**Background**

Operators of data centres run enclosures with sixteen half-height bays. Each bay supplies 12 V, cooling air and network. They need a half-height blade server for these bays, serviceable while its neighbours keep running. Sizes below describe it lying flat.

**Goals**

- Two 95 W processors, 24 DDR3 memory modules and a network card.
- Two 2.5 inch drives, 15 mm high, exchanged from the front while the server runs.
- Insertion and removal from the front, with one hand and no tools: at most 100 N to push home, 3 to 15 N to release.
- Whatever the hand pulls must also carry the blade, with 200 N allowed for jerks.
- Main board exchanged in the field with hand tools, breaking no permanent joint.
- Housing, mechanisms and cooling parts for at most 110 euros, assembled, without electronics.

**Constraints**

- Volume: 50,000 a year.
- Mass: at most 7 kg, fully equipped.
- Bay: 50.5 mm thick for hard parts, with 2.5 mm more for soft seals against the neighbour; 202 mm wide over everything that projects when docked; 555 mm long.
- Guidance: a channel in the bay's left wall, 15.5 mm high and centred 19 mm above the blade's underside, and strips that need a rebate 7.5 mm wide and 3.7 mm deep along both right edges.
- Each bay wall has a window 55 mm behind the housing's front edge, which the blade may pull against. A boss on the left wall reaches the blade only in the last 10 mm of travel.
- Midplane: the connector takes up to 120 N to mate; two alignment holes of 4.6 mm lie 84 mm apart.
- Power: at most 400 W.
- Air: front to rear, 10 to 35 °C, up to 20 l/s at 400 Pa. Processor cases stay below 80 °C.
- Radio emissions to CISPR 32 Class A.
- The maker builds housings for computer equipment. It has no welding cell, and final assembly is by hand.

The designer's answer:

**What has to fit in 50 mm**

Three things compete for the space: 24 memory modules, air for two processors, and a mechanism that one hand can work. I budget 360 W, which is 30 A at 12 V. At 17 l/s the air warms by 360 / (1.2 × 1005 × 0.017), about 18 K.

I start with the board. Two processors side by side would both get fresh air, but two 70 mm heat sinks leave only 41 mm of a 181 mm board. That is room for four memory sockets at 8.9 mm pitch. The other twenty would stand in a row of their own, with long and unequal lines. One behind the other, each processor has six modules on either side, and the outermost sockets end 0.8 mm inside the board's edges. The price is that the rear processor gets air already warmed by the front one.

The drives go at the front. Stacked, two bays of 18.3 mm would fill 36.6 of the 41.3 mm between board and top plate. Side by side they leave 17 mm under their deck. The front of the board, the USB sockets and the docking mechanism all go there.

**Housing**

The chassis is a channel of 1 mm galvanised steel. A fixed top plate covers the drives and a sliding cover the rest. Chassis and cover take about 0.22 m² of sheet: 1.7 kg in steel, 0.6 kg in aluminium. Aluminium would save a kilogram that the mass limit doesn't need, so the cost target decides for coated steel coil, which needs no finishing after the press. At 50,000 a year the sheet parts justify progressive dies. That asks for one thickness, bends of 0.8 mm inner radius and holes kept clear of them. With no welding cell, the sheet parts are joined with countersunk blind rivets, flush with the outside.

Six studs in the cover's skirts run in L-slots of the walls. Pressing a moulded latch frees the cover, which slides 8 mm rearward and lifts off. A steel rail riveted to the left wall runs in the bay's channel, and both right edges are stepped for the bay's strips.

**One hand against 120 N**

A plain push would need the full 120 N, over the limit. A single swinging lever at one corner would pull about 94 mm off centre and skew the blade by 11 N·m. Two such levers need two hands. I choose a straight-moving handle on two slides, with a cam lever on each side. The handle travels 20 mm and swings the cams by 60°. Their noses reach 5.5 mm out of the walls into the bay's windows when docked, and lie just within the walls' outer faces when open. The ratio is lowest near mid-travel, where the handle acts on 17.9 mm and the nose on 10.6 mm. That gives 1.69, and the hand's own push on the blade adds to the noses' force, so 120 N takes 120 / (1 + 1.69), about 45 N, by hand before friction.

The slides are 1.5 mm S355 strip, bent to an angle for stiffness against side loads. Each runs on two shoulder studs 61 mm apart, and a riveted tie keeps the pair abreast. The cams are blanked from 16MnCr5 and case-hardened, because their noses rub on the windows. The handle is a zinc die casting, which gives pockets for the slides, a pivot for the latch and a finished face in one piece.

A sprung latch in the handle's left corner drops behind or before a tab of the chassis, so it holds the handle at both ends. Its spring gives 8.7 N at 12 mm from the pivot, which is 6.5 N under a finger at 16 mm, rising to about 10 N when pressed. The tab lies up to 2.2 mm beside the latch's pivot and 26 mm behind it. On square faces a pull would therefore turn the latch out unless friction above 0.08 held it, and a blade carried by the shut handle could drop 20 mm with a jerk. From 5° of lean the load itself draws the faces together, so the latch's hook and the tab's coined rear edge lean by 8.5°. Before the tab, square faces do the same under a push. Each 10 N that the hand already pulls adds about 4 N at the button. On the way in, the bay's boss presses a trigger that stands 2.2 mm out of the left wall. The trigger lifts the latch, which takes about 8 N there under a push of 20 N, and the same push carries the handle home.

Two steel pins beside the connector enter the midplane first. Each screws into an aluminium block that is bolted through the connector's flange and the board to the chassis.

**Drives that come out while it runs**

Each drive sits in a moulded PC-ABS carrier with a zinc lever. Heel and toe of the lever straddle a bar in the bay's wall. Opening it by 42° pries the drive out by 4.5 mm, more than the 4.2 mm that its plug engages. I allow 45 N for the socket. The bar lies 7 mm from the pivot and the lever's tip 53 mm, so the finger needs about 6 N. The carrier stops on the bay 0.4 mm before the plug would bottom, so a hard push ends in the bay and not in the upright backplane.

**Air and radio through the same front**

Air must enter where radio must not leave. Behind the moulded grille stands a steel shield with vents 4.2 mm wide. Stainless mesh closes the drive openings, and spring fingers earth it. Foam under conductive fabric seals the cover's seam and the gap to the neighbour.

The heat sinks are skived copper: 44 fins of 0.4 mm at 1.6 mm pitch, 22 mm high. Each weighs about 0.54 kg. Aluminium would save 0.38 kg apiece, but copper conducts better under the rear processor, which gets warmed air, and the mass limit allows it. Four springs clamp each sink with 4 × 69 N, about 275 N. A moulded shroud keeps the sinks' air apart from the memory's, which passes a 2.5 mm gap under a baffle. Foam strips close the ways under the board and under the rear sink.

**Getting the board out again**

The drive cage is riveted in above the board's front, so screws there couldn't be reached. The front slides under the heads of three keyhole posts instead, and all 18 standoffs lie behind the cage. With drives, cover, shroud, front heat sink, front memory, backplane, cards, spacers, guide blocks and screws out, the board slides 20 mm back, lifts 2.5 mm, moves back until it is clear of the cage and comes out upwards.

Processors, sockets, memory, connectors, drives, regulators, rivets and screws are bought.

**Order of assembly**

1. Standoffs, posts, studs, insulating film, rail and trigger go into the chassis.
2. Slides, cams and tie follow. The cage is riveted in with the slides drawn out, which clears the rivets.
3. Then come top plate, front, handle and latch.
4. The tested board slides in after the chassis' last rivet, followed by guide blocks, pins and backplane.
5. Processors, memory, sinks, network card and shroud go in from above, then the cover. The loaded carriers come last.

**Check against the brief**

- Processors, memory, network card, drives: met, with 2, 24, 1 and 2 pieces.
- Drive exchange while running: the mechanism provides it; live exchange to be tested.
- Service while the neighbours run: missed. The model doesn't have the board's hot-swap controller, auxiliary rails, clocks and boot flash; their circuits, places and lines still have to be worked out.
- Size: met at nominal sizes. 50.3 mm hard, which leaves only 0.2 mm for the tolerance of the bends, plus a 2 mm seal of 2.5 allowed; 200.5 mm wide of 202 with the cams out; 544 mm long of 555. The bends' tolerances have to be summed before release, and the housing lowered if they need more.
- Bay guidance, windows and alignment holes: met at nominal sizes by rail (15 mm high in 15.5), steps (7.5 × 3.7 mm, just as asked), cams (at 55 mm) and pins (4.4 mm in 4.6, 84 mm apart). The steps have no margin yet; their tolerance must be set to the deep and wide side.
- Mass: met, 6.2 kg of 7.
- Push home: 45 N before friction, against 100 N; to be tested.
- Release: met by calculation, 6.5 to 10 N, without tools, and still within 15 N if the hand pulls up to 10 N before it presses. One hand has to press the button at the left corner and start the pull there: to be tested.
- Carrying at 200 N: to be tested. The weak case is a sideways pull on the open handle, where I estimate 190 MPa in the slides at 200 N.
- Board exchange: met; no rivet is touched. The power button and its spring are loose while the board is out.
- Power: met, 360 W budgeted of 400. Processors 190, memory 72, regulators 18, drives 14, network card 8 and chipset 6 make 308 W.
- Air: to be tested. I estimate 350 Pa at 17 l/s and 69 °C at the rear processor. The grille is only about 32 % open, which costs pressure.
- Emissions: to be tested.
- Cost: not costed. Coated coil, blind rivets and unpainted housing sheet serve it; the copper sinks work against it. Parts and assembly time still have to be priced against the 110 euros.
- Volume: the stamping, casting and moulding tools suit 50,000 a year.

Other weak spots: I estimate that the board gives 0.4 to 0.8 mm under 100 N on a memory module, even with bumpers beneath, and that the guide pins give 0.5 mm under 60 N sideways. Both have to be compared with what the solder joints and the connector bear. A blade carried by the shut handle hangs on a tab 1 mm thick: at 200 N I estimate 130 MPa in the latch's neck and as much in the tab's root. DX51D guarantees no yield strength, so the chassis needs a grade that does, such as S250GD. If the bay's boss met the trigger too early, the noses would drag on the bay's walls; the boss's place must be checked on the enclosure's drawing.

design.py (build123d, millimetres) builds the pieces and their assembly, and ends with product, the parts list, where each made piece names the folder of its shop programs. Its other words: bodies: what moves as one, the first standing still; joins: how the copies of a body hold; joints: a tree, each at 0 in the pose drawn; after: joints that move first; holds_by: the pair that keeps a setting, or hand, or load; lifts_off: kept on by its weight, or free to be pulled out; stops: copies that meet at the end of a range; loops: pins that close a linkage; followers: pushed along until they touch; springs: their two ends; order: each copy with the way it comes from, and how far; show: about six seconds of the product at work; comes_out: pulls right out; along: threaded on before the wire is fixed; bends: pressed aside as the other moves; part_of: the larger machine; limbs: a latch, tab or flap that bends as part of its piece; yearly: how many are made in a year; spec: the ratings, loads, sizes and flows of such a product; tools: tool points with their payload. Part 1 of 3:

FILE: design.py
"""Half-height two-processor blade server, lying flat: x across, y from the chassis' front edge to the rear, z up."""
from math import cos, radians, sin, tan

from build123d import *


SIDES = (1, -1)  # right, left
DRAFT, FINE_DRAFT = 1, 0.6  # castings, mouldings

# Housing
T, BEND = 1, 0.8
HALF, LENGTH, HEIGHT = 94, 480, 50.3
INSIDE = HALF - T
STEP, STEP_X = 3.7, 86.5  # both right edges are rebated for the bay's guide
LEDGE = HEIGHT - STEP
SEAM, COVER_Y, SKIRT_Z = 81.5, 83, 34
JOG, JOG_Z = 1.2, (30.8, 33.2)  # the walls step in behind the cover's skirts
RIVET_D, RIVET_HOLE, RIVET_HEAD = 3, 3.1, 5.6
PLATE_RIVETS = [(21, 41.7), (77, 41.7)]
DECK_RIVETS = [(32.5, 21.3), (75.5, 21), (87.7, 17)]
GRILLE_RIVET = (7.7, 35.7)
WALL_VENTS = dict(x_spacing=6.1, y_spacing=0, x_count=8, y_count=1)
WALL_VENT_AT, WALL_VENT = (49.3, 41.1), (3.3, 4.4)
WALL_SLOTS = [(57, 22.7, 26, 5.4), (70.7, 33, 17, 4), (87, 8.6, 6.5, 2.2), (97.5, 9.2, 6.5, 3.4), (110.5, 10.2, 6, 2)]  # y, z, long, high
WALL_HOLES = [(95, 13.3), (116.5, 9.4)]
COVER_STUDS, COVER_STUD_Z, COVER_SLIDE = (93, 242, 457), 39.3, 8
RAIL_Y, RAIL_Z, RAIL_RIVETS = (120, 470), 19, (140, 295, 450)
BADGE_AT, BADGE_D, BADGE_DEPTH = (3, 394), 48, 0.6
COVER_BUTTON, COVER_BUTTON_SIZE = (66, 392), (21, 22)
COVER_LATCH_RIVETS, COVER_LATCH_ROOT = [(58, 363), (74, 363)], 370
TOOTH_Y, TOOTH_Z, TOOTH, TOOTH_DROP = 434, 41.7, (-2.7, 1.7, 3), 2  # place, top, (front, rear, height), travel
LIP_DROP, GASKET = 2.4, (172, 6, 2)
SEAM_GASKET_Y = COVER_Y + COVER_SLIDE + 1  # the cover is set down on it, and no edge slides over it

# Front
BAR_Y, POST_Y, POST_X, CORNER, FRONT_HALF = -20, -28, 87, 4, 95
GRILLE_Y, PAD_Y, STRIP_Y, WALL = -9, -11.5, -14, 2
SPLIT_Z = 26  # handle below, bezel above
VENT_PITCH, VENT_W, VENT_ROWS = 5.55, 4.2, [(5, 15.3), (16.8, 24.8)]
VENTS = [((k + 0.5) * VENT_PITCH, *row) for k in range(-15, 15) for row in (VENT_ROWS if k >= 0 or k < -12 else VENT_ROWS[1:])]
STRIP_VENTS = [(s * (9 + 5.7 * k), s * (13 + 5.7 * k)) for s in SIDES for k in range(12)]
STRIP_SLOTS = [(*vent, -12.2, -1.8) for vent in STRIP_VENTS] + [(s * 85, s * 89, -6.7, -1.8) for s in SIDES]
STRIP_SLOTS += [(s * (x - 0.9), s * (x + 0.9), -4.5, 0) for s in SIDES for x in (4.5, 81)]
SHIELD_Y, SHIELD_RIVETS = GRILLE_Y + WALL + 0.1, [(-58, 5.5), (36, 5.5)]
CHEEK_HOLE, CHEEK_WINDOW = (-3, 28.5), (-7.5, -3.5, 34, 37.6)
PORT_Z, POWER_X, USB_X, STATUS_X = 11.7, -62, (-44, -22.8), -8.6
POWER_GAP, POWER_TRAVEL, PLUNGER = 0.6, 0.3, 0.55  # idle travel of the button, that of the switch, and how far its plunger stands out
USB_WINDOW, PIPE_END, LAMP_Y = (13.8, 6.6), -2, 3.5
BEZEL_SCREW, TOP_SCREW_Y = (89.3, 44.5), -10  # x, z of the screws from behind

# Handle and docking
STROKE = 20
HANDLE_Y, HANDLE_HALF, HANDLE_BACK, MOUNT_X, MOUNT_H = -43, 76, -33.5, 84.5, 17.6
STUD_D, STUD_NECK, STUD_FLARE = 4, 1.7, 5
STUD_COLLAR, PIVOT_COLLAR, PIN_COLLAR = (3.2, 2.8), (4, 0.6), (3.2, 2.2)  # radius and height
GUIDE_STUDS, GUIDE_Z = (14, 75), 14
LINK_T, LINK_BEND = 1.5, 1.2  # slides and cams
SLIDE_X = INSIDE - STUD_COLLAR[1] - 0.1 - LINK_T
FLANGE_X, TIE_Y, TIE_RIVETS = 60, (15, 37), (65, 81)  # the tie keeps both slides abreast
WEB_Z, RIB_X, RIB_Y = 8.6, SLIDE_X - 4.5, (-5, 92)  # lower edge of a slide, and the rib along its top
TONGUE_Y, TONGUE_Z, HANDLE_SCREW = -21, (10.8, 23), (-15.5, 17)
CAM_X, CAM_Y, CAM_ARM, CAM_SWING, CAM_NOSE = 86, 55, STROKE, 60, 11.3
DRIVE_PIN = (CAM_X - CAM_ARM * cos(radians(CAM_SWING / 2)), CAM_Y + STROKE / 2)
LATCH_PIVOT, LATCH_SWING, CATCH_X, CATCH_L, CATCH_PLAY = (-88.6, -16), 5, -87.4, 10, 0.4
CATCH_LEAN = 0.15  # slope of the faces that a pull on the shut handle draws together
TUNNEL_X, TUNNEL_Z, LATCH_SPRING_X, LATCH_SPRING_AT, LATCH_POCKET = (-92.4, -86), (2.5, 8.1, 11.3), -91, (-28, 7.2), 4.4
TRIGGER_PIVOT, TRIGGER_Z, TRIGGER_SWING, TRIGGER_SLOT = (-81, 16), T + STUD_COLLAR[1] + 0.1, 5, (35, 50)
GRIP_TOP = [(MOUNT_X - 11, 6), (MOUNT_X - 1.8, MOUNT_H)]
GRIP_NOTCH = [(HANDLE_SCREW[0] + y, HANDLE_SCREW[1] + z) for y, z in [(-3.7, 5), (-3.4, -1.5), (-1.5, -3.4), (6, -3.4), (6, 5)]]  # for the screws
PIN_D = 2

# Drive bays; 2.5 inch drive to SFF-8201
DRIVE, DRIVE_Y, DRIVE_Z, DRIVE_HOLES, DRIVE_HOLE_Z = (69.85, 100.45, 15), -0.5, 0.4, (14, 90.6), 3
DRIVE_END, DRIVE_BASE_HOLES = DRIVE_Y + DRIVE[1], 61.72
SAS_AT, SAS_GAP = (4.8, DRIVE_Z + 3.5), 0.4  # SFF-8223; the carrier stops on its bay this far before the plug would bottom
BAYS, CARRIER_HALF, CARRIER_H, CARRIER_Z, BAY_PLAY = (-43.25, 43.25), 39.5, 15.8, 27.6, 0.25
DECK_Z = CARRIER_Z - BAY_PLAY - 2 * T  # underside
CAM_Z = DECK_Z - PIVOT_COLLAR[1] - 0.1 - LINK_T
ARM_Z = CAM_Z - 0.2 - PIN_COLLAR[1]  # top of the slides' flanges
BAY_RIVETS, BAY_END, BAY_VENT = (20, 72), 92, (-20, 20, 27, 65)  # the vent lets air at the drive's underside
NOSE_Y, NOSE_BACK, NOSE_END, NOSE_SLOT, NOSE_VENTS_X = -21, -6.5, -4.6, (2.2, 13.6), 6
RAIL_WEB, RAIL_X, RAIL_END = 37, 38.7, DRIVE_END + 4.5
BAY_X = RAIL_X + BAY_PLAY
KEY_AT, KEY_D, KEY_H = (4, 11.3), 2, 1.5  # a dimple in the bay's right wall, which only the right rail's groove passes
FOIL, FOIL_LEG = 0.15, DRIVE_Y + 14  # the carrier's shield
FINGER_T, FINGER_COUNT, FINGER_PITCH, FINGER_ROOT, FINGER_L, FINGER_FREE = 0.1, 5, 13.5, NOSE_BACK + 2.5, 6, 7  # free, they stand so many degrees steeper
LEVER_PIVOT, LEVER_SWING, LEVER_DRAW, LEVER_BACK, LEVER_STOP, LEVER_PLAY = (32.5, -15), 42, 4.5, 4.1, 2, 0.2
HEEL, HEEL_Z, BAR = 8.1, (4.9, 9.5), 2  # the heel reaches so far from the pivot, behind a bar of the bay's wall
ROCKER_PIVOT, ROCKER_SWING, BUTTON_X = (-18.5, -10.5), 14, -28.6
PIPE_X, LAMPS = -37.6, [(5.5, 9.6), (10.3, 13)]  # height of each light pipe at the nose and along the rail

# Boards and cooling
BOARD_HALF, BOARD_Y, BOARD_Z, BOARD_T = 90.5, (-4, 478), 6, 2
TOP = BOARD_Z + BOARD_T
POSTS_X, NECK_X, NECK_Y = (42, 78), (-77, 84), 104  # no standoff stands in the backplates' way; the board's neck passes between the slides
BOARD_SCREWS = [(s * x, y) for y in (113, 268) for s in SIDES for x in POSTS_X]
CARD_SCREWS = [(s * POSTS_X[1], y) for s in (-1, 1) for y in (430, 470)]
TALL_SCREWS = [(s * POSTS_X[0], 424) for s in SIDES]
GUIDE_SCREWS_Y = (453, 471)
GUIDE_SCREWS = [(s * POSTS_X[0], y) for s in SIDES for y in GUIDE_SCREWS_Y]
STANDOFFS = BOARD_SCREWS + CARD_SCREWS + TALL_SCREWS + GUIDE_SCREWS
KEYHOLES, KEYHOLE_Y, BOARD_SLIDE = (-70.5, 2, 70), 12, 20  # under the cage the board has no screws: it slides under the heads of three posts
CPUS, SINK_HOLES, FRAME_HOLES, SINK_POST, FRAME_T = (190, 346), (56, 94), (46, 69.2), 4, 1.5  # narrow LGA2011 pattern
BUMPERS = [(s * x, y + dy) for y in CPUS for s in SIDES for x, dy in ((50, 0), (70, -25), (70, 25))]
SINK_Z, SINK, FIN, FIN_PITCH, FIN_H, FIN_L, FINS = TOP + 8, (70, 106, 4), 0.4, 1.6, 22, 80, 44
REGULATOR, REGULATOR_Y = (22, 15, 7.1), 43
CHIPSET_AT, CHIPSET = (35, 55), (27, 27, 2.4)
DIMM, DIMM_SEAT = (1.27, 133.35, 30), 2.4  # JEDEC MO-269
DIMMS = [(s * (42 + 8.9 * k), y) for y in CPUS for s in SIDES for k in range(6)]
STACK_SOCKETS, TALL_SOCKET, CARD_Z, TALL_CARD_Z = [(-58, 450), (58, 450)], (-26, 434), 8, 25  # the second mezzanine card lies over the midplane connector
BACKPLANE_Y, BACKPLANE_T, BACKPLANE_FOOT = DRIVE_END + SAS_GAP + 6.05, 1.6, TOP + 3
BACKPLANE_SCREWS = [(x + SAS_AT[0] + s * 26.7, 35) for x in BAYS for s in SIDES]
PLUG_Y, PLUG_H, PLUG_FLANGE, GUIDE_BLOCK, GUIDE_TAP = 488, 22, 2.5, (10, 40, 12), 9.5
GUIDE_PIN_AF, GUIDE_RELIEF = 6, (4.2, 1.2)  # the relief in the block takes the pin's plain neck, so that its collar seats
GUIDE_PIN = [(0, -8), (1.6, -8), (2, -7.6), (2, 0), (3.6, 0), (3.6, 2), (2.2, 2), (2.2, 10), (0.9, 13), (0, 13)]
SHROUD_Y, SHROUD_Z, SHROUD_TABS, SHROUD_LUG = (122, 414), TOP + 34.5, (160, 310), 5
BAFFLE_Y, BAFFLE_GAP, BAFFLE_X = 272.8, 2.5, INSIDE - JOG - 0.3  # the memory's share of the air passes under the baffle
FLOOR_SEAL, SINK_SEAL = (176, 8, 6), (71, 10, 12)  # they shut the ways under the board and under the rear sink


def mirrored(right):
    """A whole outline from its right half."""
    return right + [(-x, y) for x, y in reversed(right)]


def across(y):
    """The x-z plane at y; it faces the front."""
    return Plane.XZ.offset(-y)


def rect(x0, x1, y0, y1):
    return [(x0, y0), (x1, y0), (x1, y1), (x0, y1)]


def polygon(points):
    """A sketch's outline, taken anticlockwise."""
    area = sum(a[0] * b[1] - a[1] * b[0] for a, b in zip(points, points[1:] + points[:1]))
    Polygon(*(points if area > 0 else points[::-1]), align=None)


def block(x0, x1, y0, y1, z0, z1, mode=Mode.ADD):
    with Locations(((x0 + x1) / 2, (y0 + y1) / 2, (z0 + z1) / 2)):
        Box(abs(x1 - x0), abs(y1 - y0), abs(z1 - z0), mode=mode)


def prism(plane, outline, amount, taper=0, both=False, mode=Mode.ADD, radius=0):
    """Sketches an outline on the plane and extrudes it."""
    with BuildSketch(plane) as sketch:
        polygon(outline)
        if radius:
            fillet(sketch.vertices(), radius)
    extrude(sketch.sketch, amount, dir=plane.z_dir, taper=taper, both=both, mode=mode)


def bent(plane, middle, amount, t=T, radius=BEND):
    """Sheet metal of one section, drawn by its middle line."""
    with BuildSketch(plane) as sketch:
        with BuildLine():
            FilletPolyline(*middle, radius=radius + t / 2)
        trace(line_width=t)
    extrude(sketch.sketch, amount, dir=plane.z_dir)


def turned(profile):
    """A round piece from its (r, z) profile."""
    with BuildPart() as part:
        with BuildSketch(Plane.XZ):
            polygon(profile)
        revolve(axis=Axis.Z)
    return part.part


def facing(at, way):
    """A place on a face whose outward normal is way."""
    return Plane(at, z_dir=way).location


def rivet_seats(places, t=T):
    with Locations(*places):
        CounterSinkHole(RIVET_HOLE / 2, RIVET_HEAD / 2, 1.2 * t, 120)


def stud_seats(places, d=STUD_D, t=T):
    with Locations(*places):
        CounterSinkHole(d / 2, d / 2 + 0.5 + t - T, t, 90)


def on_walls(points, x=HALF):
    return [facing((s * x, y, z), (s, 0, 0)) for s in SIDES for y, z in points]


def under_floor(points):
    return [facing((x, y, 0), (0, 0, -1)) for x, y in points]


# ---------------------------------------------------------------- housing

def make_chassis():
    x, step, slit = HALF - T / 2, STEP_X - T / 2, JOG_Z[0] - 1.3
    with BuildPart() as chassis:
        bent(across(LENGTH), [(-x, HEIGHT), (-x, T / 2), (step, T / 2), (step, STEP + T / 2), (x, STEP + T / 2), (x, LEDGE)], LENGTH)
        block(-HALF, HALF, SEAM, LENGTH, slit, HEIGHT, Mode.SUBTRACT)
        for s, top in zip(SIDES, (LEDGE, HEIGHT)):
            bent(across(LENGTH), [(s * x, slit - 1), (s * x, JOG_Z[0]), (s * (x - JOG), JOG_Z[1]), (s * (x - JOG), top - 1.4)], LENGTH - COVER_Y)
        with BuildSketch(Plane.YZ):
            with Locations(WALL_VENT_AT), GridLocations(**WALL_VENTS):
                Rectangle(*WALL_VENT)
            for y, z, long, high in WALL_SLOTS:
                with Locations((y, z)):
                    RectangleRounded(long, high, 0.5)
            with Locations(*WALL_HOLES):
                Circle(0.8)
            for y in COVER_STUDS:  # L-slots for the cover
                with Locations((y + COVER_SLIDE / 2, COVER_STUD_Z)):
                    SlotCenterToCenter(COVER_SLIDE, 4.2)
                polygon(rect(y + COVER_SLIDE - 2.5, y + COVER_SLIDE + 2.1, COVER_STUD_Z, HEIGHT))
            for y in SHROUD_TABS:
                polygon(rect(y - 6.3, y + 6.3, SHROUD_Z - SHROUD_LUG, HEIGHT))
        extrude(amount=HALF, both=True, mode=Mode.SUBTRACT)
        # the cover's tooth runs down a ramp and springs up behind it
        catch = [(-3.2, -5.5), (10.5, -5.5), (10.5, 5), (4.9, 5), (4.9, 0.7), (2.8, -1.4), (2.2, -1.4), (2.2, 0.4), (-3.2, 0.4)]
        prism(Plane.YZ.offset(STEP_X), [(TOOTH_Y + y, TOOTH_Z + z) for y, z in catch], 10, mode=Mode.SUBTRACT)
        # catch tab for the handle's latch, loaded on its edges
        block(CATCH_X - 1.5, CATCH_X + 9.5, 0, CATCH_L + 1.5, 0, T, Mode.SUBTRACT)
        bent(across(CATCH_L), [(CATCH_X - 3, T / 2), (CATCH_X + T / 2, T / 2), (CATCH_X + T / 2, 8)], CATCH_L)
        coined = [(CATCH_X - 1.2, CATCH_L + CATCH_LEAN), (CATCH_X + 1.8, CATCH_L - 2 * CATCH_LEAN), (CATCH_X + 1.8, CATCH_L + CATCH_LEAN)]
        prism(Plane.XY.offset(2 * T), coined, 8, mode=Mode.SUBTRACT)  # its rear edge leans like the latch's hook
        block(-HALF, -INSIDE, *TRIGGER_SLOT, TRIGGER_Z - 0.2, TRIGGER_Z + LINK_T + 0.2, Mode.SUBTRACT)
        rivet_seats(on_walls([GRILLE_RIVET, *PLATE_RIVETS, *DECK_RIVETS]) + under_floor(SHIELD_RIVETS))
        stud_seats(on_walls([(y, GUIDE_Z) for y in GUIDE_STUDS]) + under_floor([TRIGGER_PIVOT]))
        with Locations(*[facing((-HALF, y, RAIL_Z), (-1, 0, 0)) for y in RAIL_RIVETS]):
            Hole(RIVET_HOLE / 2, T)
        with Locations(*[(x, y, T) for x, y in STANDOFFS], *[(x, KEYHOLE_Y, T) for x in KEYHOLES]):
            Hole(4.2 / 2, T)  # clinch standoffs M3
    return chassis.part


def lid_section(x, foot):
    top, step, ledge = HEIGHT - T / 2, STEP_X - T / 2, LEDGE - T / 2
    return [(-x, foot), (-x, top), (step, top), (step, ledge), (x, ledge), (x, foot)]


def make_cover():
    with BuildPart() as cover:
        bent(across(LENGTH), lid_section(HALF - T / 2, SKIRT_Z), LENGTH - COVER_Y)
        for z, mode in ((HEIGHT - T, Mode.ADD), (HEIGHT, Mode.SUBTRACT)):
            with Locations((*BADGE_AT, z - BADGE_DEPTH / 2)):
                Cone(BADGE_D / 2, BADGE_D / 2 + BADGE_DEPTH, BADGE_DEPTH, mode=mode)
        with BuildSketch(Plane.XY.offset(HEIGHT)), Locations(COVER_BUTTON):
            RectangleRounded(COVER_BUTTON_SIZE[0] + 1, COVER_BUTTON_SIZE[1] + 1, 1)
        extrude(amount=-T, mode=Mode.SUBTRACT)
        window = [(-12, 36.2), (12, 36.2), (12, 42.8), (-12, 42.8), (-12, 41), (-3, 41), (-3, 38), (-12, 38)]
        prism(Plane.YZ.offset(INSIDE), [(TOOTH_Y + y, z) for y, z in window], T, mode=Mode.SUBTRACT, radius=0.5)
        rivet_seats([(x, y, HEIGHT) for x, y in COVER_LATCH_RIVETS])
        stud_seats(on_walls([(y, COVER_STUD_Z) for y in COVER_STUDS]), 3)
    return cover.part


def make_cover_latch():
    """A button on a springy arm. Its tooth reaches through the wall into the skirt, whose tongue backs it."""
    (x, y), (w, l), (front, rear, high), under = COVER_BUTTON, COVER_BUTTON_SIZE, TOOTH, HEIGHT - T
    with BuildPart() as latch:
        arm = [(x - 15, COVER_LATCH_ROOT - 14), (x + 15, COVER_LATCH_ROOT - 14), (x + 15, y + 14), (x + 17, TOOTH_Y - 8), (x + 17, TOOTH_Y + 4), (x + 5, TOOTH_Y + 4), (x - 15, y + 14)]
        prism(Plane.XY.offset(under), arm, -3, radius=2)
        prism(Plane.XY.offset(under), rect(x - w / 2, x + w / 2, y - l / 2, y + l / 2), T, radius=0.6)
        prism(Plane.XY.offset(under - 3), rect(x - w / 2 + 3, x + w / 2 - 3, y - l / 2 + 3, y + l / 2 - 3), T, mode=Mode.SUBTRACT)
        prism(Plane.XY.offset(under - WALL), rect(x + 14.5, x + 17, TOOTH_Y - 6, TOOTH_Y + 2), TOOTH_Z - high - under + WALL, FINE_DRAFT)
        prism(across(TOOTH_Y + rear), [(x + 16, TOOTH_Z), (x + 17.2, TOOTH_Z), (x + 17.1, under), (x + 16, under)], rear - front)
        block(x + 15, HALF - 0.2, TOOTH_Y + front, TOOTH_Y + rear, TOOTH_Z - high, TOOTH_Z)
        with Locations(*[facing((a, b, under - 3), (0, 0, -1)) for a, b in COVER_LATCH_RIVETS]):
            CounterBoreHole(RIVET_HOLE / 2, 5 / 2, 3 - WALL, 3)
    return latch.part


def make_top_plate():
    top = HEIGHT - T / 2
    with BuildPart() as plate:
        bent(across(SEAM), lid_section(INSIDE - T / 2, 36.5), SEAM - 0.2)
        for x0, x1 in ((-HALF, -90.7), (90.7, HALF)):  # room for the grille's ears
            block(x0, x1, 0, 14.5, 0, HEIGHT, Mode.SUBTRACT)
        block(-89.5, 83, SEAM - 4, SEAM, 0, HEIGHT, Mode.SUBTRACT)
        lip = [(SEAM - 5, top), (SEAM - 2, top), (SEAM - 2 + LIP_DROP, top - LIP_DROP), (SEAM_GASKET_Y + GASKET[1] + 1, top - LIP_DROP)]
        bent(Plane.YZ.offset(-88), lip, 169.5)  # lip under the cover
        with BuildSketch(Plane.YZ):
            with Locations(WALL_VENT_AT), GridLocations(**WALL_VENTS):
                Rectangle(*WALL_VENT)
            with Locations(*PLATE_RIVETS):
                Circle(RIVET_HOLE / 2)
        extrude(amount=HALF, both=True, mode=Mode.SUBTRACT)
        with BuildSketch(Plane.XY.offset(HEIGHT)):
            with Locations((-87, 30), (-87, 70), (-11, 36), (-11, 70)):
                Circle(1.7)
            with Locations((-81, 40), (81, 51), (79, 33), (79, 68)):
                Rectangle(2, 6)
            with Locations(*[(89.3, y) for y in (28, 34.5, 46, 58.5, 65, 71.5)]):
                Rectangle(1.4, 3.5)
        extrude(amount=-STEP - T, mode=Mode.SUBTRACT)
    return plate.part


def make_gasket():
    with BuildPart() as gasket:
        prism(Plane.XY, rect(-GASKET[0] / 2, GASKET[0] / 2, 0, GASKET[1]), GASKET[2], radius=0.5)
    return gasket.part


def make_guide_rail():
    x = -HALF - T / 2
    with BuildPart() as rail:
        bent(across(RAIL_Y[1]), [(x - 6.5, RAIL_Z + 7), (x, RAIL_Z + 7), (x, RAIL_Z - 7), (x - 6.5, RAIL_Z - 7)], RAIL_Y[1] - RAIL_Y[0])
        for y, way in zip(RAIL_Y, SIDES):  # lead-ins
            prism(Plane.XY, [(x - 6.5, y), (x - 3, y), (x - 6.5, y + way * 8)], HEIGHT, mode=Mode.SUBTRACT)
        rivet_seats([facing((-HALF - T, y, RAIL_Z), (-1, 0, 0)) for y in RAIL_RIVETS])
    return rail.part

def cover_stud_profile(flared=True):
    shank = [(2, 0), (1.5, -0.5)] if flared else [(1.5, 0.19)]
    return [(0, shank[0][1]), *shank, (1.5, -T), (2, -T), (2, -T - 2), (1.7, -T - 2.3), (0, -T - 2.3)]


def make_cover_stud():
    return turned(cover_stud_profile())


# ---------------------------------------------------------------- front

def post_outline(s, x):
    return [(s * a, b) for a, b in [(x, POST_Y), (FRONT_HALF - CORNER, POST_Y), (FRONT_HALF, POST_Y + CORNER)]]

def make_bezel(drilled=True):
    brow, inset = HEIGHT - 0.7, POST_X + POST_Y - BAR_Y
    crown = Plane.XY.offset(brow)
    with BuildPart() as bezel:
        bar = mirrored([(inset, BAR_Y), *post_outline(1, POST_X), (FRONT_HALF, PAD_Y), (POST_X, PAD_Y), (POST_X, STRIP_Y - 0.1)])
        prism(crown, bar, -3, DRAFT)
        prism(crown, bar, HEIGHT - brow, 30)
        for s in SIDES:
            prism(crown, post_outline(s, POST_X) + [(s * FRONT_HALF, PAD_Y), (s * POST_X, PAD_Y)], SPLIT_Z + 0.4 - brow, DRAFT)
            prism(Plane.XY.offset(SPLIT_Z), rect(s * 89, s * 93, -24.5, -18), 21, DRAFT, mode=Mode.SUBTRACT, radius=1)  # cored
        prism(crown, mirrored([(3.2, BAR_Y - 0.9), (3.2, BAR_Y + 0.6), (2, BAR_Y + 2.1)]), SPLIT_Z - brow, DRAFT)  # divider
        block(-3, 3, BAR_Y + 1, TOP_SCREW_Y + 3, HEIGHT - WALL - 3, HEIGHT - WALL)
        ear = HALF + 0.1
        prism(crown, [(ear, -18), (FRONT_HALF, -18), (ear + 2, -15), (ear + 2, 2), (ear, 2)], -10.6, DRAFT)
        prism(Plane.XY.offset(LEDGE - 1), rect(ear + 0.1, ear + 1.9, 1, 13), -5.6, DRAFT)
        if drilled:
            with Locations((0, TOP_SCREW_Y, HEIGHT - WALL)):
                Hole(2.5 / 2, 3)
            with Locations(*[facing((s * BEZEL_SCREW[0], PAD_Y, BEZEL_SCREW[1]), (0, 1, 0)) for s in SIDES]):
                Hole(2.5 / 2, 8)
    return bezel.part


def make_grille():
    back, under = GRILLE_Y + WALL, HEIGHT - WALL
    outline = lambda d: [(d - HALF, d), (STEP_X - d, d), (STEP_X - d, STEP + d), (HALF - d, STEP + d), (HALF - d, HEIGHT - d), (d - HALF, HEIGHT - d)]
    with BuildPart() as grille:
        prism(across(GRILLE_Y), outline(0), GRILLE_Y, FINE_DRAFT)
        prism(across(0), outline(WALL - 0.08), -back, FINE_DRAFT, mode=Mode.SUBTRACT)
        for x in BAYS:
            prism(across(back), rect(x - CARRIER_HALF - 0.3, x + CARRIER_HALF + 1.5, CARRIER_Z - 0.3, under), WALL, mode=Mode.SUBTRACT)
        block(-5, 5, GRILLE_Y, back, under - 3.3, under, Mode.SUBTRACT)
        prism(across(GRILLE_Y), rect(0.2 - POST_X, POST_X - 0.2, under, HEIGHT), GRILLE_Y - STRIP_Y, FINE_DRAFT)
        for s in SIDES:
            prism(across(GRILLE_Y), rect(s * 84.8, s * HALF, SPLIT_Z + 0.4, HEIGHT), GRILLE_Y - PAD_Y)
            block(s * 86.5, s * 91.9, GRILLE_Y, back, SPLIT_Z + 2.4, BEZEL_SCREW[1] - 3, Mode.SUBTRACT)
            prism(across(GRILLE_Y), rect(s * (INSIDE - WALL - 0.15), s * (INSIDE + 0.1), 31, 40.5), GRILLE_Y - 13, FINE_DRAFT)  # ear
            block(s * (SLIDE_X - 0.3), s * (SLIDE_X + LINK_T + 1.8), GRILLE_Y, back, WEB_Z - 0.3, TONGUE_Z[1] + 0.3, Mode.SUBTRACT)
            block(s * (RIB_X - 0.3), s * SLIDE_X, GRILLE_Y, back, ARM_Z - LINK_T - LINK_BEND, ARM_Z + 0.3, Mode.SUBTRACT)
        block(-91.95, TUNNEL_X[1] + 0.2, GRILLE_Y, back, TUNNEL_Z[0] - 0.1, GUIDE_Z - 5, Mode.SUBTRACT)
        with BuildSketch(across(back)):
            for x, z0, z1 in VENTS:
                polygon(rect(x - VENT_W / 2, x + VENT_W / 2, z0, z1))
            with Locations((POWER_X, PORT_Z)):
                Circle(7.2, mode=Mode.SUBTRACT)
                Circle(4.5)
            with Locations(*[(x, PORT_Z) for x in USB_X]):
                RectangleRounded(*USB_WINDOW, 0.5)
            with Locations((STATUS_X, PORT_Z)):
                Circle(2.4)
        extrude(amount=WALL, mode=Mode.SUBTRACT)
        with Locations(facing((POWER_X, GRILLE_Y - 0.6, PORT_Z), (0, -1, 0))):
            Cone(7, 6, 1.2)
            Hole(4.5, 1)
        with BuildSketch(Plane.XY.offset(HEIGHT)):
            for slot in STRIP_SLOTS:
                polygon(rect(*slot))
        extrude(amount=-WALL - 0.2, mode=Mode.SUBTRACT)
        with Locations((0, TOP_SCREW_Y, HEIGHT)):
            CounterSinkHole(2.7 / 2, 5.7 / 2, WALL, 90)
        with Locations(*[facing((s * BEZEL_SCREW[0], GRILLE_Y, BEZEL_SCREW[1]), (0, 1, 0)) for s in SIDES]):
            Hole(2.9 / 2, GRILLE_Y - PAD_Y)  # ISO 273 medium
        with Locations(*on_walls([GRILLE_RIVET, CHEEK_HOLE])):
            Hole(RIVET_HOLE / 2, 4)
        for s in SIDES:
            block(s * INSIDE, s * HALF, *CHEEK_WINDOW, Mode.SUBTRACT)
    return grille.part


def make_front_shield():
    """A steel wall behind the grille, open only where the grille is. Its flanges lap the floor and the top plate, and back the grille's ears."""
    y, ear, notch = SHIELD_Y + T / 2, INSIDE - WALL - 0.15 - T / 2, (ARM_Z - LINK_T - LINK_BEND, ARM_Z + 0.3)
    sill, roof, edge = WALL + 0.1 + T / 2, HEIGHT - WALL - 0.1 - T / 2, SLIDE_X - 0.6
    with BuildPart() as shield:
        with BuildSketch(across(SHIELD_Y)):
            polygon(mirrored([(82, 4), (82, 5.9), (84, 5.9), (84, 8.2), (edge, 8.2), (edge, notch[0]), (RIB_X - 0.3, notch[0]), (RIB_X - 0.3, notch[1]), (edge, notch[1]),
                              (edge, 41.5), (91.8, 41.5), (91.8, 47.5), (85.5, 47.5), (85.5, 45.6), (84.5, 45.6), (84.5, 46)]))
        extrude(amount=-T)
        bent(Plane.YZ.offset(-82), [(y, 5), (y, sill), (0.7, sill), (2.6, 1.5 * T), (8.4, 1.5 * T)], 2 * 82)
        bent(Plane.YZ.offset(-84.5), [(y, 45), (y, roof), (0.7, roof), (2.6, HEIGHT - 1.5 * T), (8.4, HEIGHT - 1.5 * T)], 2 * 84.5)
        for s in SIDES:
            bent(Plane.XY.offset(31), [(s * (edge - 1), y), (s * ear, y), (s * ear, 13)], 9.5)
        with BuildSketch(across(SHIELD_Y)):
            for x, z0, z1 in VENTS:
                if abs(x - POWER_X) > (9 if z0 < PORT_Z else 6):
                    polygon(rect(x - VENT_W / 2, x + VENT_W / 2, max(z0, z1 - 8), z1))
            with Locations(*[(x, CARRIER_Z + CARRIER_H / 2) for x in BAYS]):
                Rectangle(2 * (BAY_X + T + 0.15), CARRIER_H + 2 * (BAY_PLAY + T + 0.15))
            with Locations(*[(x, PORT_Z) for x in USB_X]):
                Rectangle(*USB_WINDOW)
            for x, z, d in ((POWER_X, PORT_Z, 11.4), (STATUS_X, PORT_Z, 7), *[(s * BEZEL_SCREW[0], BEZEL_SCREW[1], 2.7) for s in SIDES]):
                with Locations((x, z)):
                    Circle(d / 2)
        extrude(amount=-T, mode=Mode.SUBTRACT)
        with BuildSketch(Plane.XY.offset(roof)):
            for vent in STRIP_VENTS:
                polygon(rect(*vent, -4, -0.8))
        extrude(amount=T, both=True, mode=Mode.SUBTRACT)
        with Locations(*on_walls([GRILLE_RIVET], ear), *under_floor(SHIELD_RIVETS)):
            Hole(RIVET_HOLE / 2, 2 * T)
    return shield.part


def make_power_button():
    """z points out of the grille, from its back."""
    stem = GRILLE_Y + WALL + PLUNGER + POWER_GAP
    return turned([(0, 3.4), (1.9, 3.4), (2.3, 3), (2.8, 3.4), (3.9, 3.4), (4.25, 3), (4.3, 0), (5.4, 0), (5.4, -1.2), (3.1, -1.2), (3, 1.8), (1.1, 1.8), (1, stem), (0, stem)])


def make_status_pipe():
    end = GRILLE_Y + WALL - PIPE_END
    return turned([(0, 1.8), (1.2, 1.8), (1.7, 1.4), (1.7, 1), (2.38, 1), (2.38, 0), (3.2, 0), (3.2, -1), (1.7, -1), (1.6, end), (0, end)])


# ---------------------------------------------------------------- handle

def make_handle_cores():
    """The latch's tunnel and the slides' pockets."""
    (x0, x1), (floor, low, high) = TUNNEL_X, TUNNEL_Z
    with BuildPart() as cores:
        prism(across(-36), rect(x0 - 0.1, x1 + 0.1, floor - 0.1, high), -12.5, FINE_DRAFT)
        prism(across(-24), rect(x0 + 0.03, x1 - 0.03, floor + 0.03, low + 0.1), -15, FINE_DRAFT)
        for s in SIDES:
            prism(across(GRILLE_Y), rect(s * (SLIDE_X - 0.1), s * 93.3, TONGUE_Z[0] - 0.3, TONGUE_Z[1] + 0.3), GRILLE_Y - TONGUE_Y + 0.4, FINE_DRAFT)
        prism(across(GRILLE_Y), rect(-x1 + 1, -x0, floor, low), 16, FINE_DRAFT)
    return cores.part


def handle_screws():
    return [facing((s * (MOUNT_X + 0.3), *HANDLE_SCREW), (-s, 0, 0)) for s in SIDES]


def make_handle(drilled=True):
    rear, rise = GRILLE_Y - 0.2, 0.19
    with BuildPart() as handle:
        prism(Plane.XY, mirrored([(HANDLE_HALF, HANDLE_Y), (FRONT_HALF - 2, POST_Y + 2), (MOUNT_X, POST_Y + CORNER), (MOUNT_X - 10, HANDLE_BACK)]), 22, DRAFT)
        with BuildSketch(across(HANDLE_Y)):
            polygon(mirrored([(HANDLE_HALF, 4.3), (HANDLE_HALF + 20, 19.3), (HANDLE_HALF + 20, 30)]))
        extrude(amount=25, dir=(0, 1, rise), mode=Mode.SUBTRACT)
        for s in SIDES:
            prism(Plane.XY, post_outline(s, MOUNT_X) + [(s * FRONT_HALF, rear), (s * MOUNT_X, rear)], SPLIT_Z, DRAFT)
        foot, toe = HALF + 0.5, HALF + 3.2
        prism(Plane.XY, [(foot, -16), (FRONT_HALF, -16), (toe, -13), (toe, 0), (toe - 1.5, 2), (foot, 2)], 7.5, DRAFT)
        add(make_handle_cores(), mode=Mode.SUBTRACT)
        if drilled:
            with Locations(*handle_screws()):
                CounterSinkHole(3.2 / 2, 6.72 / 2, 4.5, 90)
            with Locations((*LATCH_PIVOT, 0)):
                Hole(PIN_D / 2, TONGUE_Z[0] + 0.1)
    return handle.part


def make_handle_grip():
    lean = MOUNT_H * tan(radians(DRAFT))
    x, y = MOUNT_X + lean, HANDLE_BACK - lean + 0.15
    with BuildPart() as grip:
        outer = [(MOUNT_X - 10 + 0.1, y), (x, POST_Y + CORNER - 0.1), (x, PAD_Y)]
        inner = [(x - 2.2, PAD_Y), (x - 2.2, POST_Y + CORNER + 0.8), (MOUNT_X - 10.8, y + 2.2)]
        prism(Plane.XY.offset(MOUNT_H), mirrored(outer + inner), 0.3 - MOUNT_H, DRAFT)
        prism(across(0), mirrored([*GRIP_TOP, (GRIP_TOP[1][0], SPLIT_Z)]), -HANDLE_Y, mode=Mode.SUBTRACT)
        prism(Plane.YZ, GRIP_NOTCH, HALF, both=True, mode=Mode.SUBTRACT)
        with Locations((0, y + 1.8, GRIP_TOP[0][1] - 1.5)), GridLocations(6, 0, 23, 1):
            Box(4, 1.6, 3)  # ribs
    return grip.part


def make_latch():
    """The release button and, behind its pivot, a land that lies before or behind the chassis' catch tab."""
    (x0, x1), (floor, low, high) = TUNNEL_X, TUNNEL_Z
    edge, start, end, inner = CATCH_X + 1.1, CATCH_L + CATCH_PLAY, STROKE - CATCH_PLAY, x1 - 17 * sin(radians(LATCH_SWING))
    with BuildPart() as latch:
        arm = [(x0 + 0.1, -27), (inner, -27), (edge - 0.1, -17.5), (edge - 0.1, -14), (edge - 1.9, -5), (edge - 1.9, -1), (CATCH_X - 0.1, 3), (CATCH_X - 0.1, start),
               (edge, start - 1.2 * CATCH_LEAN), (edge, end), (edge - 2.3, end), (-89.55, start), (-90.65, -2), (-91, -7), (-91, -16)]
        prism(Plane.XY.offset(floor + 0.3), arm, low - floor - 0.6, DRAFT)
        prism(Plane.XY.offset(floor + 0.3), [(x0 + 0.1, -35.5), (inner, -38.5), (inner, -24.5), (x0 + 0.1, -24.5)], high - floor - 0.7, DRAFT)
        with Locations((*LATCH_PIVOT, low)):
            Hole(PIN_D / 2 + 0.05, low)
        with Locations(facing((inner, *LATCH_SPRING_AT), (1, 0, 0))):
            Hole(LATCH_POCKET / 2, inner - LATCH_SPRING_X)
    return latch.part


def make_trigger():
    """The enclosure's bay presses its nose into the wall, and its finger lifts the open handle's latch off the catch tab."""
    (px, py), (y0, y1), finger = TRIGGER_PIVOT, TRIGGER_SLOT, CATCH_X + 1.15
    with BuildPart() as trigger:
        with BuildSketch():
            polygon([(finger, -4.4), (finger, -3.2), (finger + 1.2, -1.3), (px - 2.3, -1.3), (px - 2.3, py - 7), (px - 4.5, py - 2), (px - 4.5, py + 7),
                     (-INSIDE, y0 - 4), (-INSIDE, y0 + 1), (-HALF - 2.2, y0 + 5.5), (-HALF - 2.2, y0 + 7.5), (-INSIDE + 0.5, y1 - 1.5),
                     (-INSIDE + 3, y1 - 1.5), (px + 4.5, py + 2), (px + 4.5, py - 2), (px + 2, -4.4)])
            with Locations(TRIGGER_PIVOT):
                Circle(STUD_D / 2 + 0.07, mode=Mode.SUBTRACT)
        extrude(amount=LINK_T)
    return trigger.part


def make_slide(s):
    """An angle section as far as the handle but for its tongue."""
    x, (px, py), (z0, z1) = SLIDE_X + LINK_T / 2, DRIVE_PIN, TONGUE_Z
    start, end, top = TIE_Y[0], GUIDE_STUDS[1] + STROKE + 6, ARM_Z - LINK_T - LINK_BEND - 0.2
    with BuildPart() as slide:
        web = [(TONGUE_Y, z0), (GRILLE_Y, z0), (GRILLE_Y + 1.5, WEB_Z), (end, WEB_Z), (end, top), (RIB_Y[0] - 2, top), (RIB_Y[0] - 2, z1), (TONGUE_Y, z1)]
        prism(Plane.YZ.offset(s * x), web, LINK_T / 2, both=True, radius=0.8)
        bent(across(RIB_Y[1]), [(s * x, top - 1), (s * x, ARM_Z - LINK_T / 2), (s * RIB_X, ARM_Z - LINK_T / 2)], RIB_Y[1] - RIB_Y[0], LINK_T, LINK_BEND)
        flange = [(RIB_X + 1, start), (RIB_X + 1, RIB_Y[1]), (RIB_X - 4, RIB_Y[1]), (FLANGE_X, py + 4), (FLANGE_X, start)]
        prism(Plane.XY.offset(ARM_Z), [(s * a, b) for a, b in flange], -LINK_T)
        # the deck's rivets are set with the slides drawn out: the first then faces this window, the others pass behind the rib's end
        window = DECK_RIVETS[0][0] + STROKE
        block(s * (RIB_X + 1), s * HALF, window - 2.5, window + 2.5, top, ARM_Z, Mode.SUBTRACT)
        with BuildSketch(Plane.YZ.offset(s * x)), Locations(*[(y + STROKE / 2, GUIDE_Z) for y in GUIDE_STUDS]):
            SlotCenterToCenter(STROKE, STUD_D + 0.15)
        extrude(amount=LINK_T, both=True, mode=Mode.SUBTRACT)
        with Locations(facing((s * (SLIDE_X + LINK_T), *HANDLE_SCREW), (s, 0, 0))):
            Cylinder(4.5 / 2, 1.3, align=(Align.CENTER, Align.CENTER, Align.MIN))  # drawn collar, M3
            Hole(3 / 2, LINK_T)
        with BuildSketch(Plane.XY.offset(ARM_Z)), Locations(*[(s * a, sum(TIE_Y) / 2) for a in TIE_RIVETS]):
            SlotCenterToCenter(0.6, RIVET_HOLE)  # the width sets itself as the tie is riveted
        extrude(amount=-LINK_T, mode=Mode.SUBTRACT)
        stud_seats([facing((s * px, py, ARM_Z - LINK_T), (0, 0, -1))], t=LINK_T)
    return slide.part


def tie_rivets():
    return [Pos(s * x, sum(TIE_Y) / 2, ARM_Z + LINK_T) for s in SIDES for x in TIE_RIVETS]


def make_tie():
    with BuildPart() as tie:
        prism(Plane.XY.offset(ARM_Z), rect(-SLIDE_X + 1.2, SLIDE_X - 1.2, *TIE_Y), LINK_T, radius=2)
        rivet_seats(tie_rivets(), LINK_T)
    return tie.part


def make_cam():
    """The nose points along x."""
    turn, near = 180 - CAM_SWING / 2, CAM_X - DRIVE_PIN[0]
    with BuildPart() as cam:
        with BuildSketch() as outline:
            Circle(5)
            polygon([(0, -4), (CAM_NOSE, -2.2), (CAM_NOSE, 2.2), (0, 4)])
            with Locations((CAM_NOSE, 0)):
                Circle(2.2)
            with PolarLocations(CAM_ARM / 2, 1, turn):
                SlotCenterToCenter(CAM_ARM, 9.4)
            with PolarLocations((CAM_ARM + near) / 2, 1, turn):
                SlotCenterToCenter(CAM_ARM - near + 0.6, STUD_D + 0.15, mode=Mode.SUBTRACT)
            Circle(STUD_D / 2 + 0.07, mode=Mode.SUBTRACT)
        extrude(amount=LINK_T / 2, both=True)
    return cam.part


def stud_profile(collar, flared=True, clipped=True, grooved=True):
    """Guide stud, pivot or cam pin; z = 0 is the flared end. The groove takes a DIN 6799 clip."""
    r, (rim, high) = STUD_D / 2, collar
    neck = -T - high - STUD_NECK
    end = neck - (1.65 if clipped else 0.3)
    shank = [(STUD_FLARE / 2, 0), (r, -0.5)] if flared else [(r, 0.14)]
    groove = [(r, neck), (1.6, neck), (1.6, neck - 0.65), (r, neck - 0.65)] if clipped and grooved else []
    return [(0, shank[0][1]), *shank, (r, -T), (rim, -T), (rim, -T - high), (r, -T - high), *groove, (r, end + 0.3), (r - 0.3, end), (0, end)]


def make_stud():
    return turned(stud_profile(STUD_COLLAR))


def make_pivot():
    return turned(stud_profile(PIVOT_COLLAR))


def make_cam_pin():
    return turned(stud_profile(PIN_COLLAR, clipped=False))


# ---------------------------------------------------------------- drive bays

def make_deck():
    x, z, rear = INSIDE - T / 2, DECK_Z + T / 2, BACKPLANE_Y - T / 2
    with BuildPart() as deck:
        bent(across(92.5), [(-x, 13), (-x, z), (x, z), (x, 13)], 90.5)
        between_tabs = [(0, 0), (84, 0), (84, 16), (81, 17.6), (71.5, 17.6), (71.5, 30), (41, 30), (41, 17.6), (24, 17.6), (24, 30), (0, 30)]
        for s in SIDES:
            prism(Plane.YZ.offset(s * 90.7), between_tabs, s * 4, mode=Mode.SUBTRACT)
        for a, b in BACKPLANE_SCREWS:
            bent(Plane.YZ.offset(a - 4.8), [(90, z), (rear, z), (rear, b + 5)], 9.6)
            with Locations(facing((a, BACKPLANE_Y - T, b), (0, -1, 0))):
                Hole(4.2 / 2, T)  # clinch nut M3
        with BuildSketch(Plane.XY.offset(DECK_Z)), Locations(*[(a, 0) for a in BAYS]):
            polygon(rect(*BAY_VENT))
        extrude(amount=T, mode=Mode.SUBTRACT)
        with Locations(*on_walls(DECK_RIVETS, INSIDE), *[(a, b, DECK_Z + T) for a in BAYS for b in BAY_RIVETS]):
            Hole(RIVET_HOLE / 2, T)
        stud_seats([(s * CAM_X, CAM_Y, DECK_Z + T) for s in SIDES])
    return deck.part


def make_bay():
    x, floor, roof = BAY_X + T / 2, -BAY_PLAY - T / 2, CARRIER_H + BAY_PLAY + T / 2
    window = LEVER_PIVOT[1] - LEVER_PLAY
    with BuildPart() as bay:
        bent(across(BAY_END), [(5 - x, roof), (-x, roof), (-x, floor), (x, floor), (x, roof), (x - 5, roof)], BAY_END - NOSE_BACK)
        # the lever's heel pulls on the bar before this window, and its toe pushes on it
        prism(Plane.YZ.offset(x), rect(window - BAR, 0, 1.5, 14.3), T / 2, both=True, radius=0.5)
        prism(Plane.YZ.offset(x), rect(window, -8.5, HEEL_Z[0] - 1, HEEL_Z[1] + 1), T, both=True, mode=Mode.SUBTRACT, radius=0.5)
        for face, mode in ((BAY_X, Mode.ADD), (BAY_X + T, Mode.SUBTRACT)):
            with Locations(facing((face - KEY_H / 2, *KEY_AT), (-1, 0, 0))):
                Cone(KEY_D / 2 + KEY_H, KEY_D / 2, KEY_H, mode=mode)
        prism(Plane.XY.offset(floor), rect(*BAY_VENT), T, both=True, mode=Mode.SUBTRACT)
        rivet_seats([(0, y, -BAY_PLAY) for y in BAY_RIVETS])
    return bay.part

def make_finger_strip():
    """Spring fingers in the bay's mouth, as they sit: they earth drive and shield, and press the carrier up against the bay's lips with 5 N."""
    floor, crest, wide = FINGER_T / 2 - BAY_PLAY, DRIVE_Z - FOIL - FINGER_T / 2, FINGER_PITCH - 4
    first, reach = -(FINGER_COUNT - 1) * FINGER_PITCH / 2 - wide / 2, FINGER_ROOT + FINGER_L
    with BuildPart() as strip:
        block(first - 1, 1 - first, NOSE_BACK, FINGER_ROOT - 0.5, -BAY_PLAY, FINGER_T - BAY_PLAY)
        for k in range(FINGER_COUNT):
            bent(Plane.YZ.offset(first + k * FINGER_PITCH), [(NOSE_BACK, floor), (FINGER_ROOT, floor), (reach, crest), (reach + 1.5, crest - 0.25)], wide, FINGER_T, 4 * FINGER_T)
    return strip.part

def make_carrier_shield():
    """The mesh behind the lever's windows. The front drive screws clamp its legs on the drive, and its fingers press on the front shield but for the mesh."""
    y, x, top, half = NOSE_END + FOIL / 2, DRIVE[0] / 2 + FOIL / 2, CARRIER_H + 0.1, DRIVE[0] / 2 - 1
    with BuildPart() as shield:
        block(-half, half, NOSE_END, NOSE_END + FOIL, 1.2, top - 1)
        bent(Plane.YZ.offset(-half), [(y, 2), (y, DRIVE_Z - FOIL / 2), (DRIVE_Y + 4, DRIVE_Z - FOIL / 2)], 2 * half, FOIL, 4 * FOIL)  # lip under the drive
        for k in range(-3, 3):
            bent(Plane.YZ.offset(11 * k + 4.25), [(y, top - 2), (y, top), (SHIELD_Y - 0.15, top + 0.35), (SHIELD_Y + 0.55, top + 2.6)], 2.5, FOIL, 4 * FOIL)
        for s in SIDES:
            bent(Plane.XY.offset(1.2), [(s * (half - 1), y), (s * x, y), (s * x, FOIL_LEG - 0.5)], 5.4, FOIL, 6 * FOIL)
        with BuildSketch(across(NOSE_END)), Locations((NOSE_VENTS_X, CARRIER_H / 2)), GridLocations(2.75, 3.3, 14, 3):
            Rectangle(2.3, 2.85)
        extrude(amount=-FOIL, mode=Mode.SUBTRACT)
        with Locations(*drive_screws(x)[1::2]):
            Hole(3.2 / 2, FOIL)
    return shield.part


def make_nose_cores():
    """What the front slide forms in the carrier: the room for lever and button, vents, lamp windows."""
    (low, high), lean = NOSE_SLOT, (NOSE_BACK - NOSE_Y) * tan(radians(FINE_DRAFT))
    with BuildPart() as cores:
        prism(Plane.YZ.offset(CARRIER_HALF + 2), [(NOSE_Y, low), (NOSE_BACK, low + lean), (NOSE_BACK, high - lean), (NOSE_Y, high)], -35.2 - CARRIER_HALF - 2)
        prism(Plane.XY, [(-35.2, NOSE_Y), (lean - 35.2, NOSE_BACK), (-35.2, NOSE_BACK)], CARRIER_H, mode=Mode.SUBTRACT)
        stop = LEVER_PIVOT[0] - LEVER_STOP - 0.03
        block(stop - 3, stop, -11, NOSE_BACK, 0, 9.4, Mode.SUBTRACT)  # post that stops the open lever
        with BuildSketch(across(NOSE_BACK - 1)):
            with Locations((NOSE_VENTS_X, CARRIER_H / 2)), GridLocations(5.5, 0, 7, 1):
                Rectangle(4.2, 9.6)
        extrude(amount=NOSE_BACK - 1.1 - NOSE_END)
        for z, _ in LAMPS:
            block(-38.3, -36.3, NOSE_Y, NOSE_Y + WALL, z - 1.1, z + 1.1)
    return cores.part


def make_carrier():
    """The drive stands back from the nose, so that the air of the vents passes over it."""
    (px, py), inner, mid, rib = LEVER_PIVOT, DRIVE[0] / 2 + 0.02, CARRIER_H / 2, CARRIER_H - 1.4
    edge, swing = py - LEVER_BACK + 0.03, radians(LEVER_SWING)
    knee = px + (py - edge) * tan(swing / 2)  # the open lever lies on the bevel that begins here
    rail = [(RAIL_X, RAIL_END - 4), (RAIL_WEB, RAIL_END), (inner, RAIL_END), (inner, FOIL_LEG + 2), (inner + FOIL, FOIL_LEG), (inner + FOIL, NOSE_END)]
    with BuildPart() as carrier:
        with BuildSketch(Plane.XY.offset(mid)) as plan:
            polygon([(-RAIL_X, NOSE_BACK), (-CARRIER_HALF, NOSE_BACK), (-CARRIER_HALF, NOSE_Y), (-35, NOSE_Y), (-35, NOSE_Y + 0.7), (-20.7, NOSE_Y + 0.7),
                     (-20.7, edge), (knee, edge), (RAIL_X, edge + (RAIL_X - knee) * tan(swing)), *mirrored(rail)])
            fillet(plan.vertices().sort_by_distance((knee, edge, 0))[0], py - edge)
        extrude(amount=mid, taper=FINE_DRAFT)
        mirror(about=Plane.XY.offset(mid))
        add(make_nose_cores(), mode=Mode.SUBTRACT)
        with Locations(facing((BUTTON_X, NOSE_BACK - 1, mid), (0, -1, 0))):
            Cone(1.45, 1.3, 2.2)  # spring seat
        prism(Plane.YZ, [(NOSE_END - 0.5, CARRIER_H), (NOSE_END, CARRIER_H), (NOSE_END, CARRIER_H - 0.5)], inner - 1, both=True, mode=Mode.SUBTRACT)
        for s, end in zip(SIDES, (RAIL_END, DRIVE_END - 8)):  # rails; upside down, the left one's shut groove meets the bay's key
            block(s * RAIL_WEB, s * RAIL_X, 1, end, 0, 6.8, Mode.SUBTRACT)
            block(s * RAIL_WEB, s * RAIL_X, NOSE_END, RAIL_END, 8.2, rib, Mode.SUBTRACT)
            prism(Plane.YZ, [(RAIL_END - 4, mid + s * mid), (RAIL_END, mid + s * mid), (RAIL_END, mid + s * (mid - 1.2))], RAIL_X, both=True, mode=Mode.SUBTRACT)
            block(s * (RAIL_X - 4.2), s * (RAIL_X - 0.2), NOSE_BACK - 3, NOSE_BACK, CARRIER_H, CARRIER_H + 1.1)  # stops on the bay's lip
        block(-36.3, -CARRIER_HALF, NOSE_Y + WALL, NOSE_END, 3.8, rib, Mode.SUBTRACT)
        with Locations(*drive_screws()):
            Hole(3.2 / 2, 2.2)
        with Locations((*LEVER_PIVOT, CARRIER_H), (*ROCKER_PIVOT, CARRIER_H)):
            Hole(PIN_D / 2 - 0.01, CARRIER_H)
    return carrier.part


def drive_screws(x=RAIL_WEB):
    return on_walls([(DRIVE_END - y, DRIVE_Z + DRIVE_HOLE_Z) for y in DRIVE_HOLES], x)


def make_lever_cores():
    """The lever's four windows and its label field."""
    with BuildPart() as cores:
        with BuildSketch(across(NOSE_Y - 2)):
            for x0, x1 in ((-13.8, -8.6), (-7, -1), (0.6, 6.6), (8.2, 12.8)):
                with Locations(((x0 + x1) / 2, CARRIER_H / 2)):
                    RectangleRounded(x1 - x0, 8.6, 0.6)
        extrude(amount=-4)
        prism(across(NOSE_Y - 2), [(18, 3.6), (30, 3.6), (30, 11.8), (16, 11.8), (16, 5.6)], -1)
    return cores.part


def make_lever():
    """Heel and toe straddle the bay's bar like two teeth: shutting draws the drive into its socket, opening pries it out, by LEVER_DRAW."""
    (px, py), mid, back = LEVER_PIVOT, CARRIER_H / 2, LEVER_PIVOT[1] - LEVER_BACK
    front, high, between = back - 3.5, mid - 0.2, mid - NOSE_SLOT[0] - 0.08 - LEVER_PLAY
    about = lambda points: [(px + x, py + y) for x, y in points]
    with BuildPart() as lever:
        face = [(px + 6.1, back), (-20.4, back), (-20.4, back - 1.2), (-16, back - 2.2), (12.8, back - 2.2), (13.2, front), (px + 2.9, front)]
        prism(Plane.XY.offset(mid), face, high, DRAFT)
        prism(Plane.YZ, [(front, mid + high), (front + 1.3, mid + high), (front, mid + high - 1.3)], CARRIER_HALF, mode=Mode.SUBTRACT)  # bevel along the label's block
        prism(across(back), [(-20.4, mid + high), (-17, mid + high), (-20.4, mid + high - 1.5)], 3, mode=Mode.SUBTRACT)  # and at the tip
        # the toe, the spring's pad and the hub fill the nose's slot, so that the lever can't shift along its pin
        toe = [(-13.5, -4.6), (5.5, -4.6), (6.8, -3.5), (6.85, -3.1), (2.4, -1.5), (1, -2.3), (-13.5, -2.3)]
        prism(Plane.XY.offset(mid), about(toe), between, DRAFT)
        mirror(about=Plane.XY.offset(mid))
        with BuildSketch(Plane.XY.offset(mid)), Locations(LEVER_PIVOT):
            Circle(3.2)
        extrude(amount=-between, taper=DRAFT)
        with BuildSketch(Plane.XY.offset(HEEL_Z[0])):  # heel and barbed finger
            with Locations(LEVER_PIVOT):
                Circle(3.2)
            tail = [Vector(-LEVER_STOP, y).rotate(Axis.Z, -LEVER_SWING) for y in (8, 0)]
            polygon(about([(0, 0), (HEEL, 0), (HEEL, 1.2), (HEEL - 1.5, 2.6), *[(p.X, p.Y) for p in tail]]))
            polygon([(-17.2, back - 1), (-15.2, back - 1), (-15.2, -14.4), (-17.2, -14.4), (-18.6, -16.6), (-18.6, -17.1), (-17.2, -17.1)])
        extrude(amount=HEEL_Z[1] - HEEL_Z[0])
        add(make_lever_cores(), mode=Mode.SUBTRACT)
        with Locations((px, py, mid)):
            Hole(PIN_D / 2 + 0.06, mid)
    return lever.part
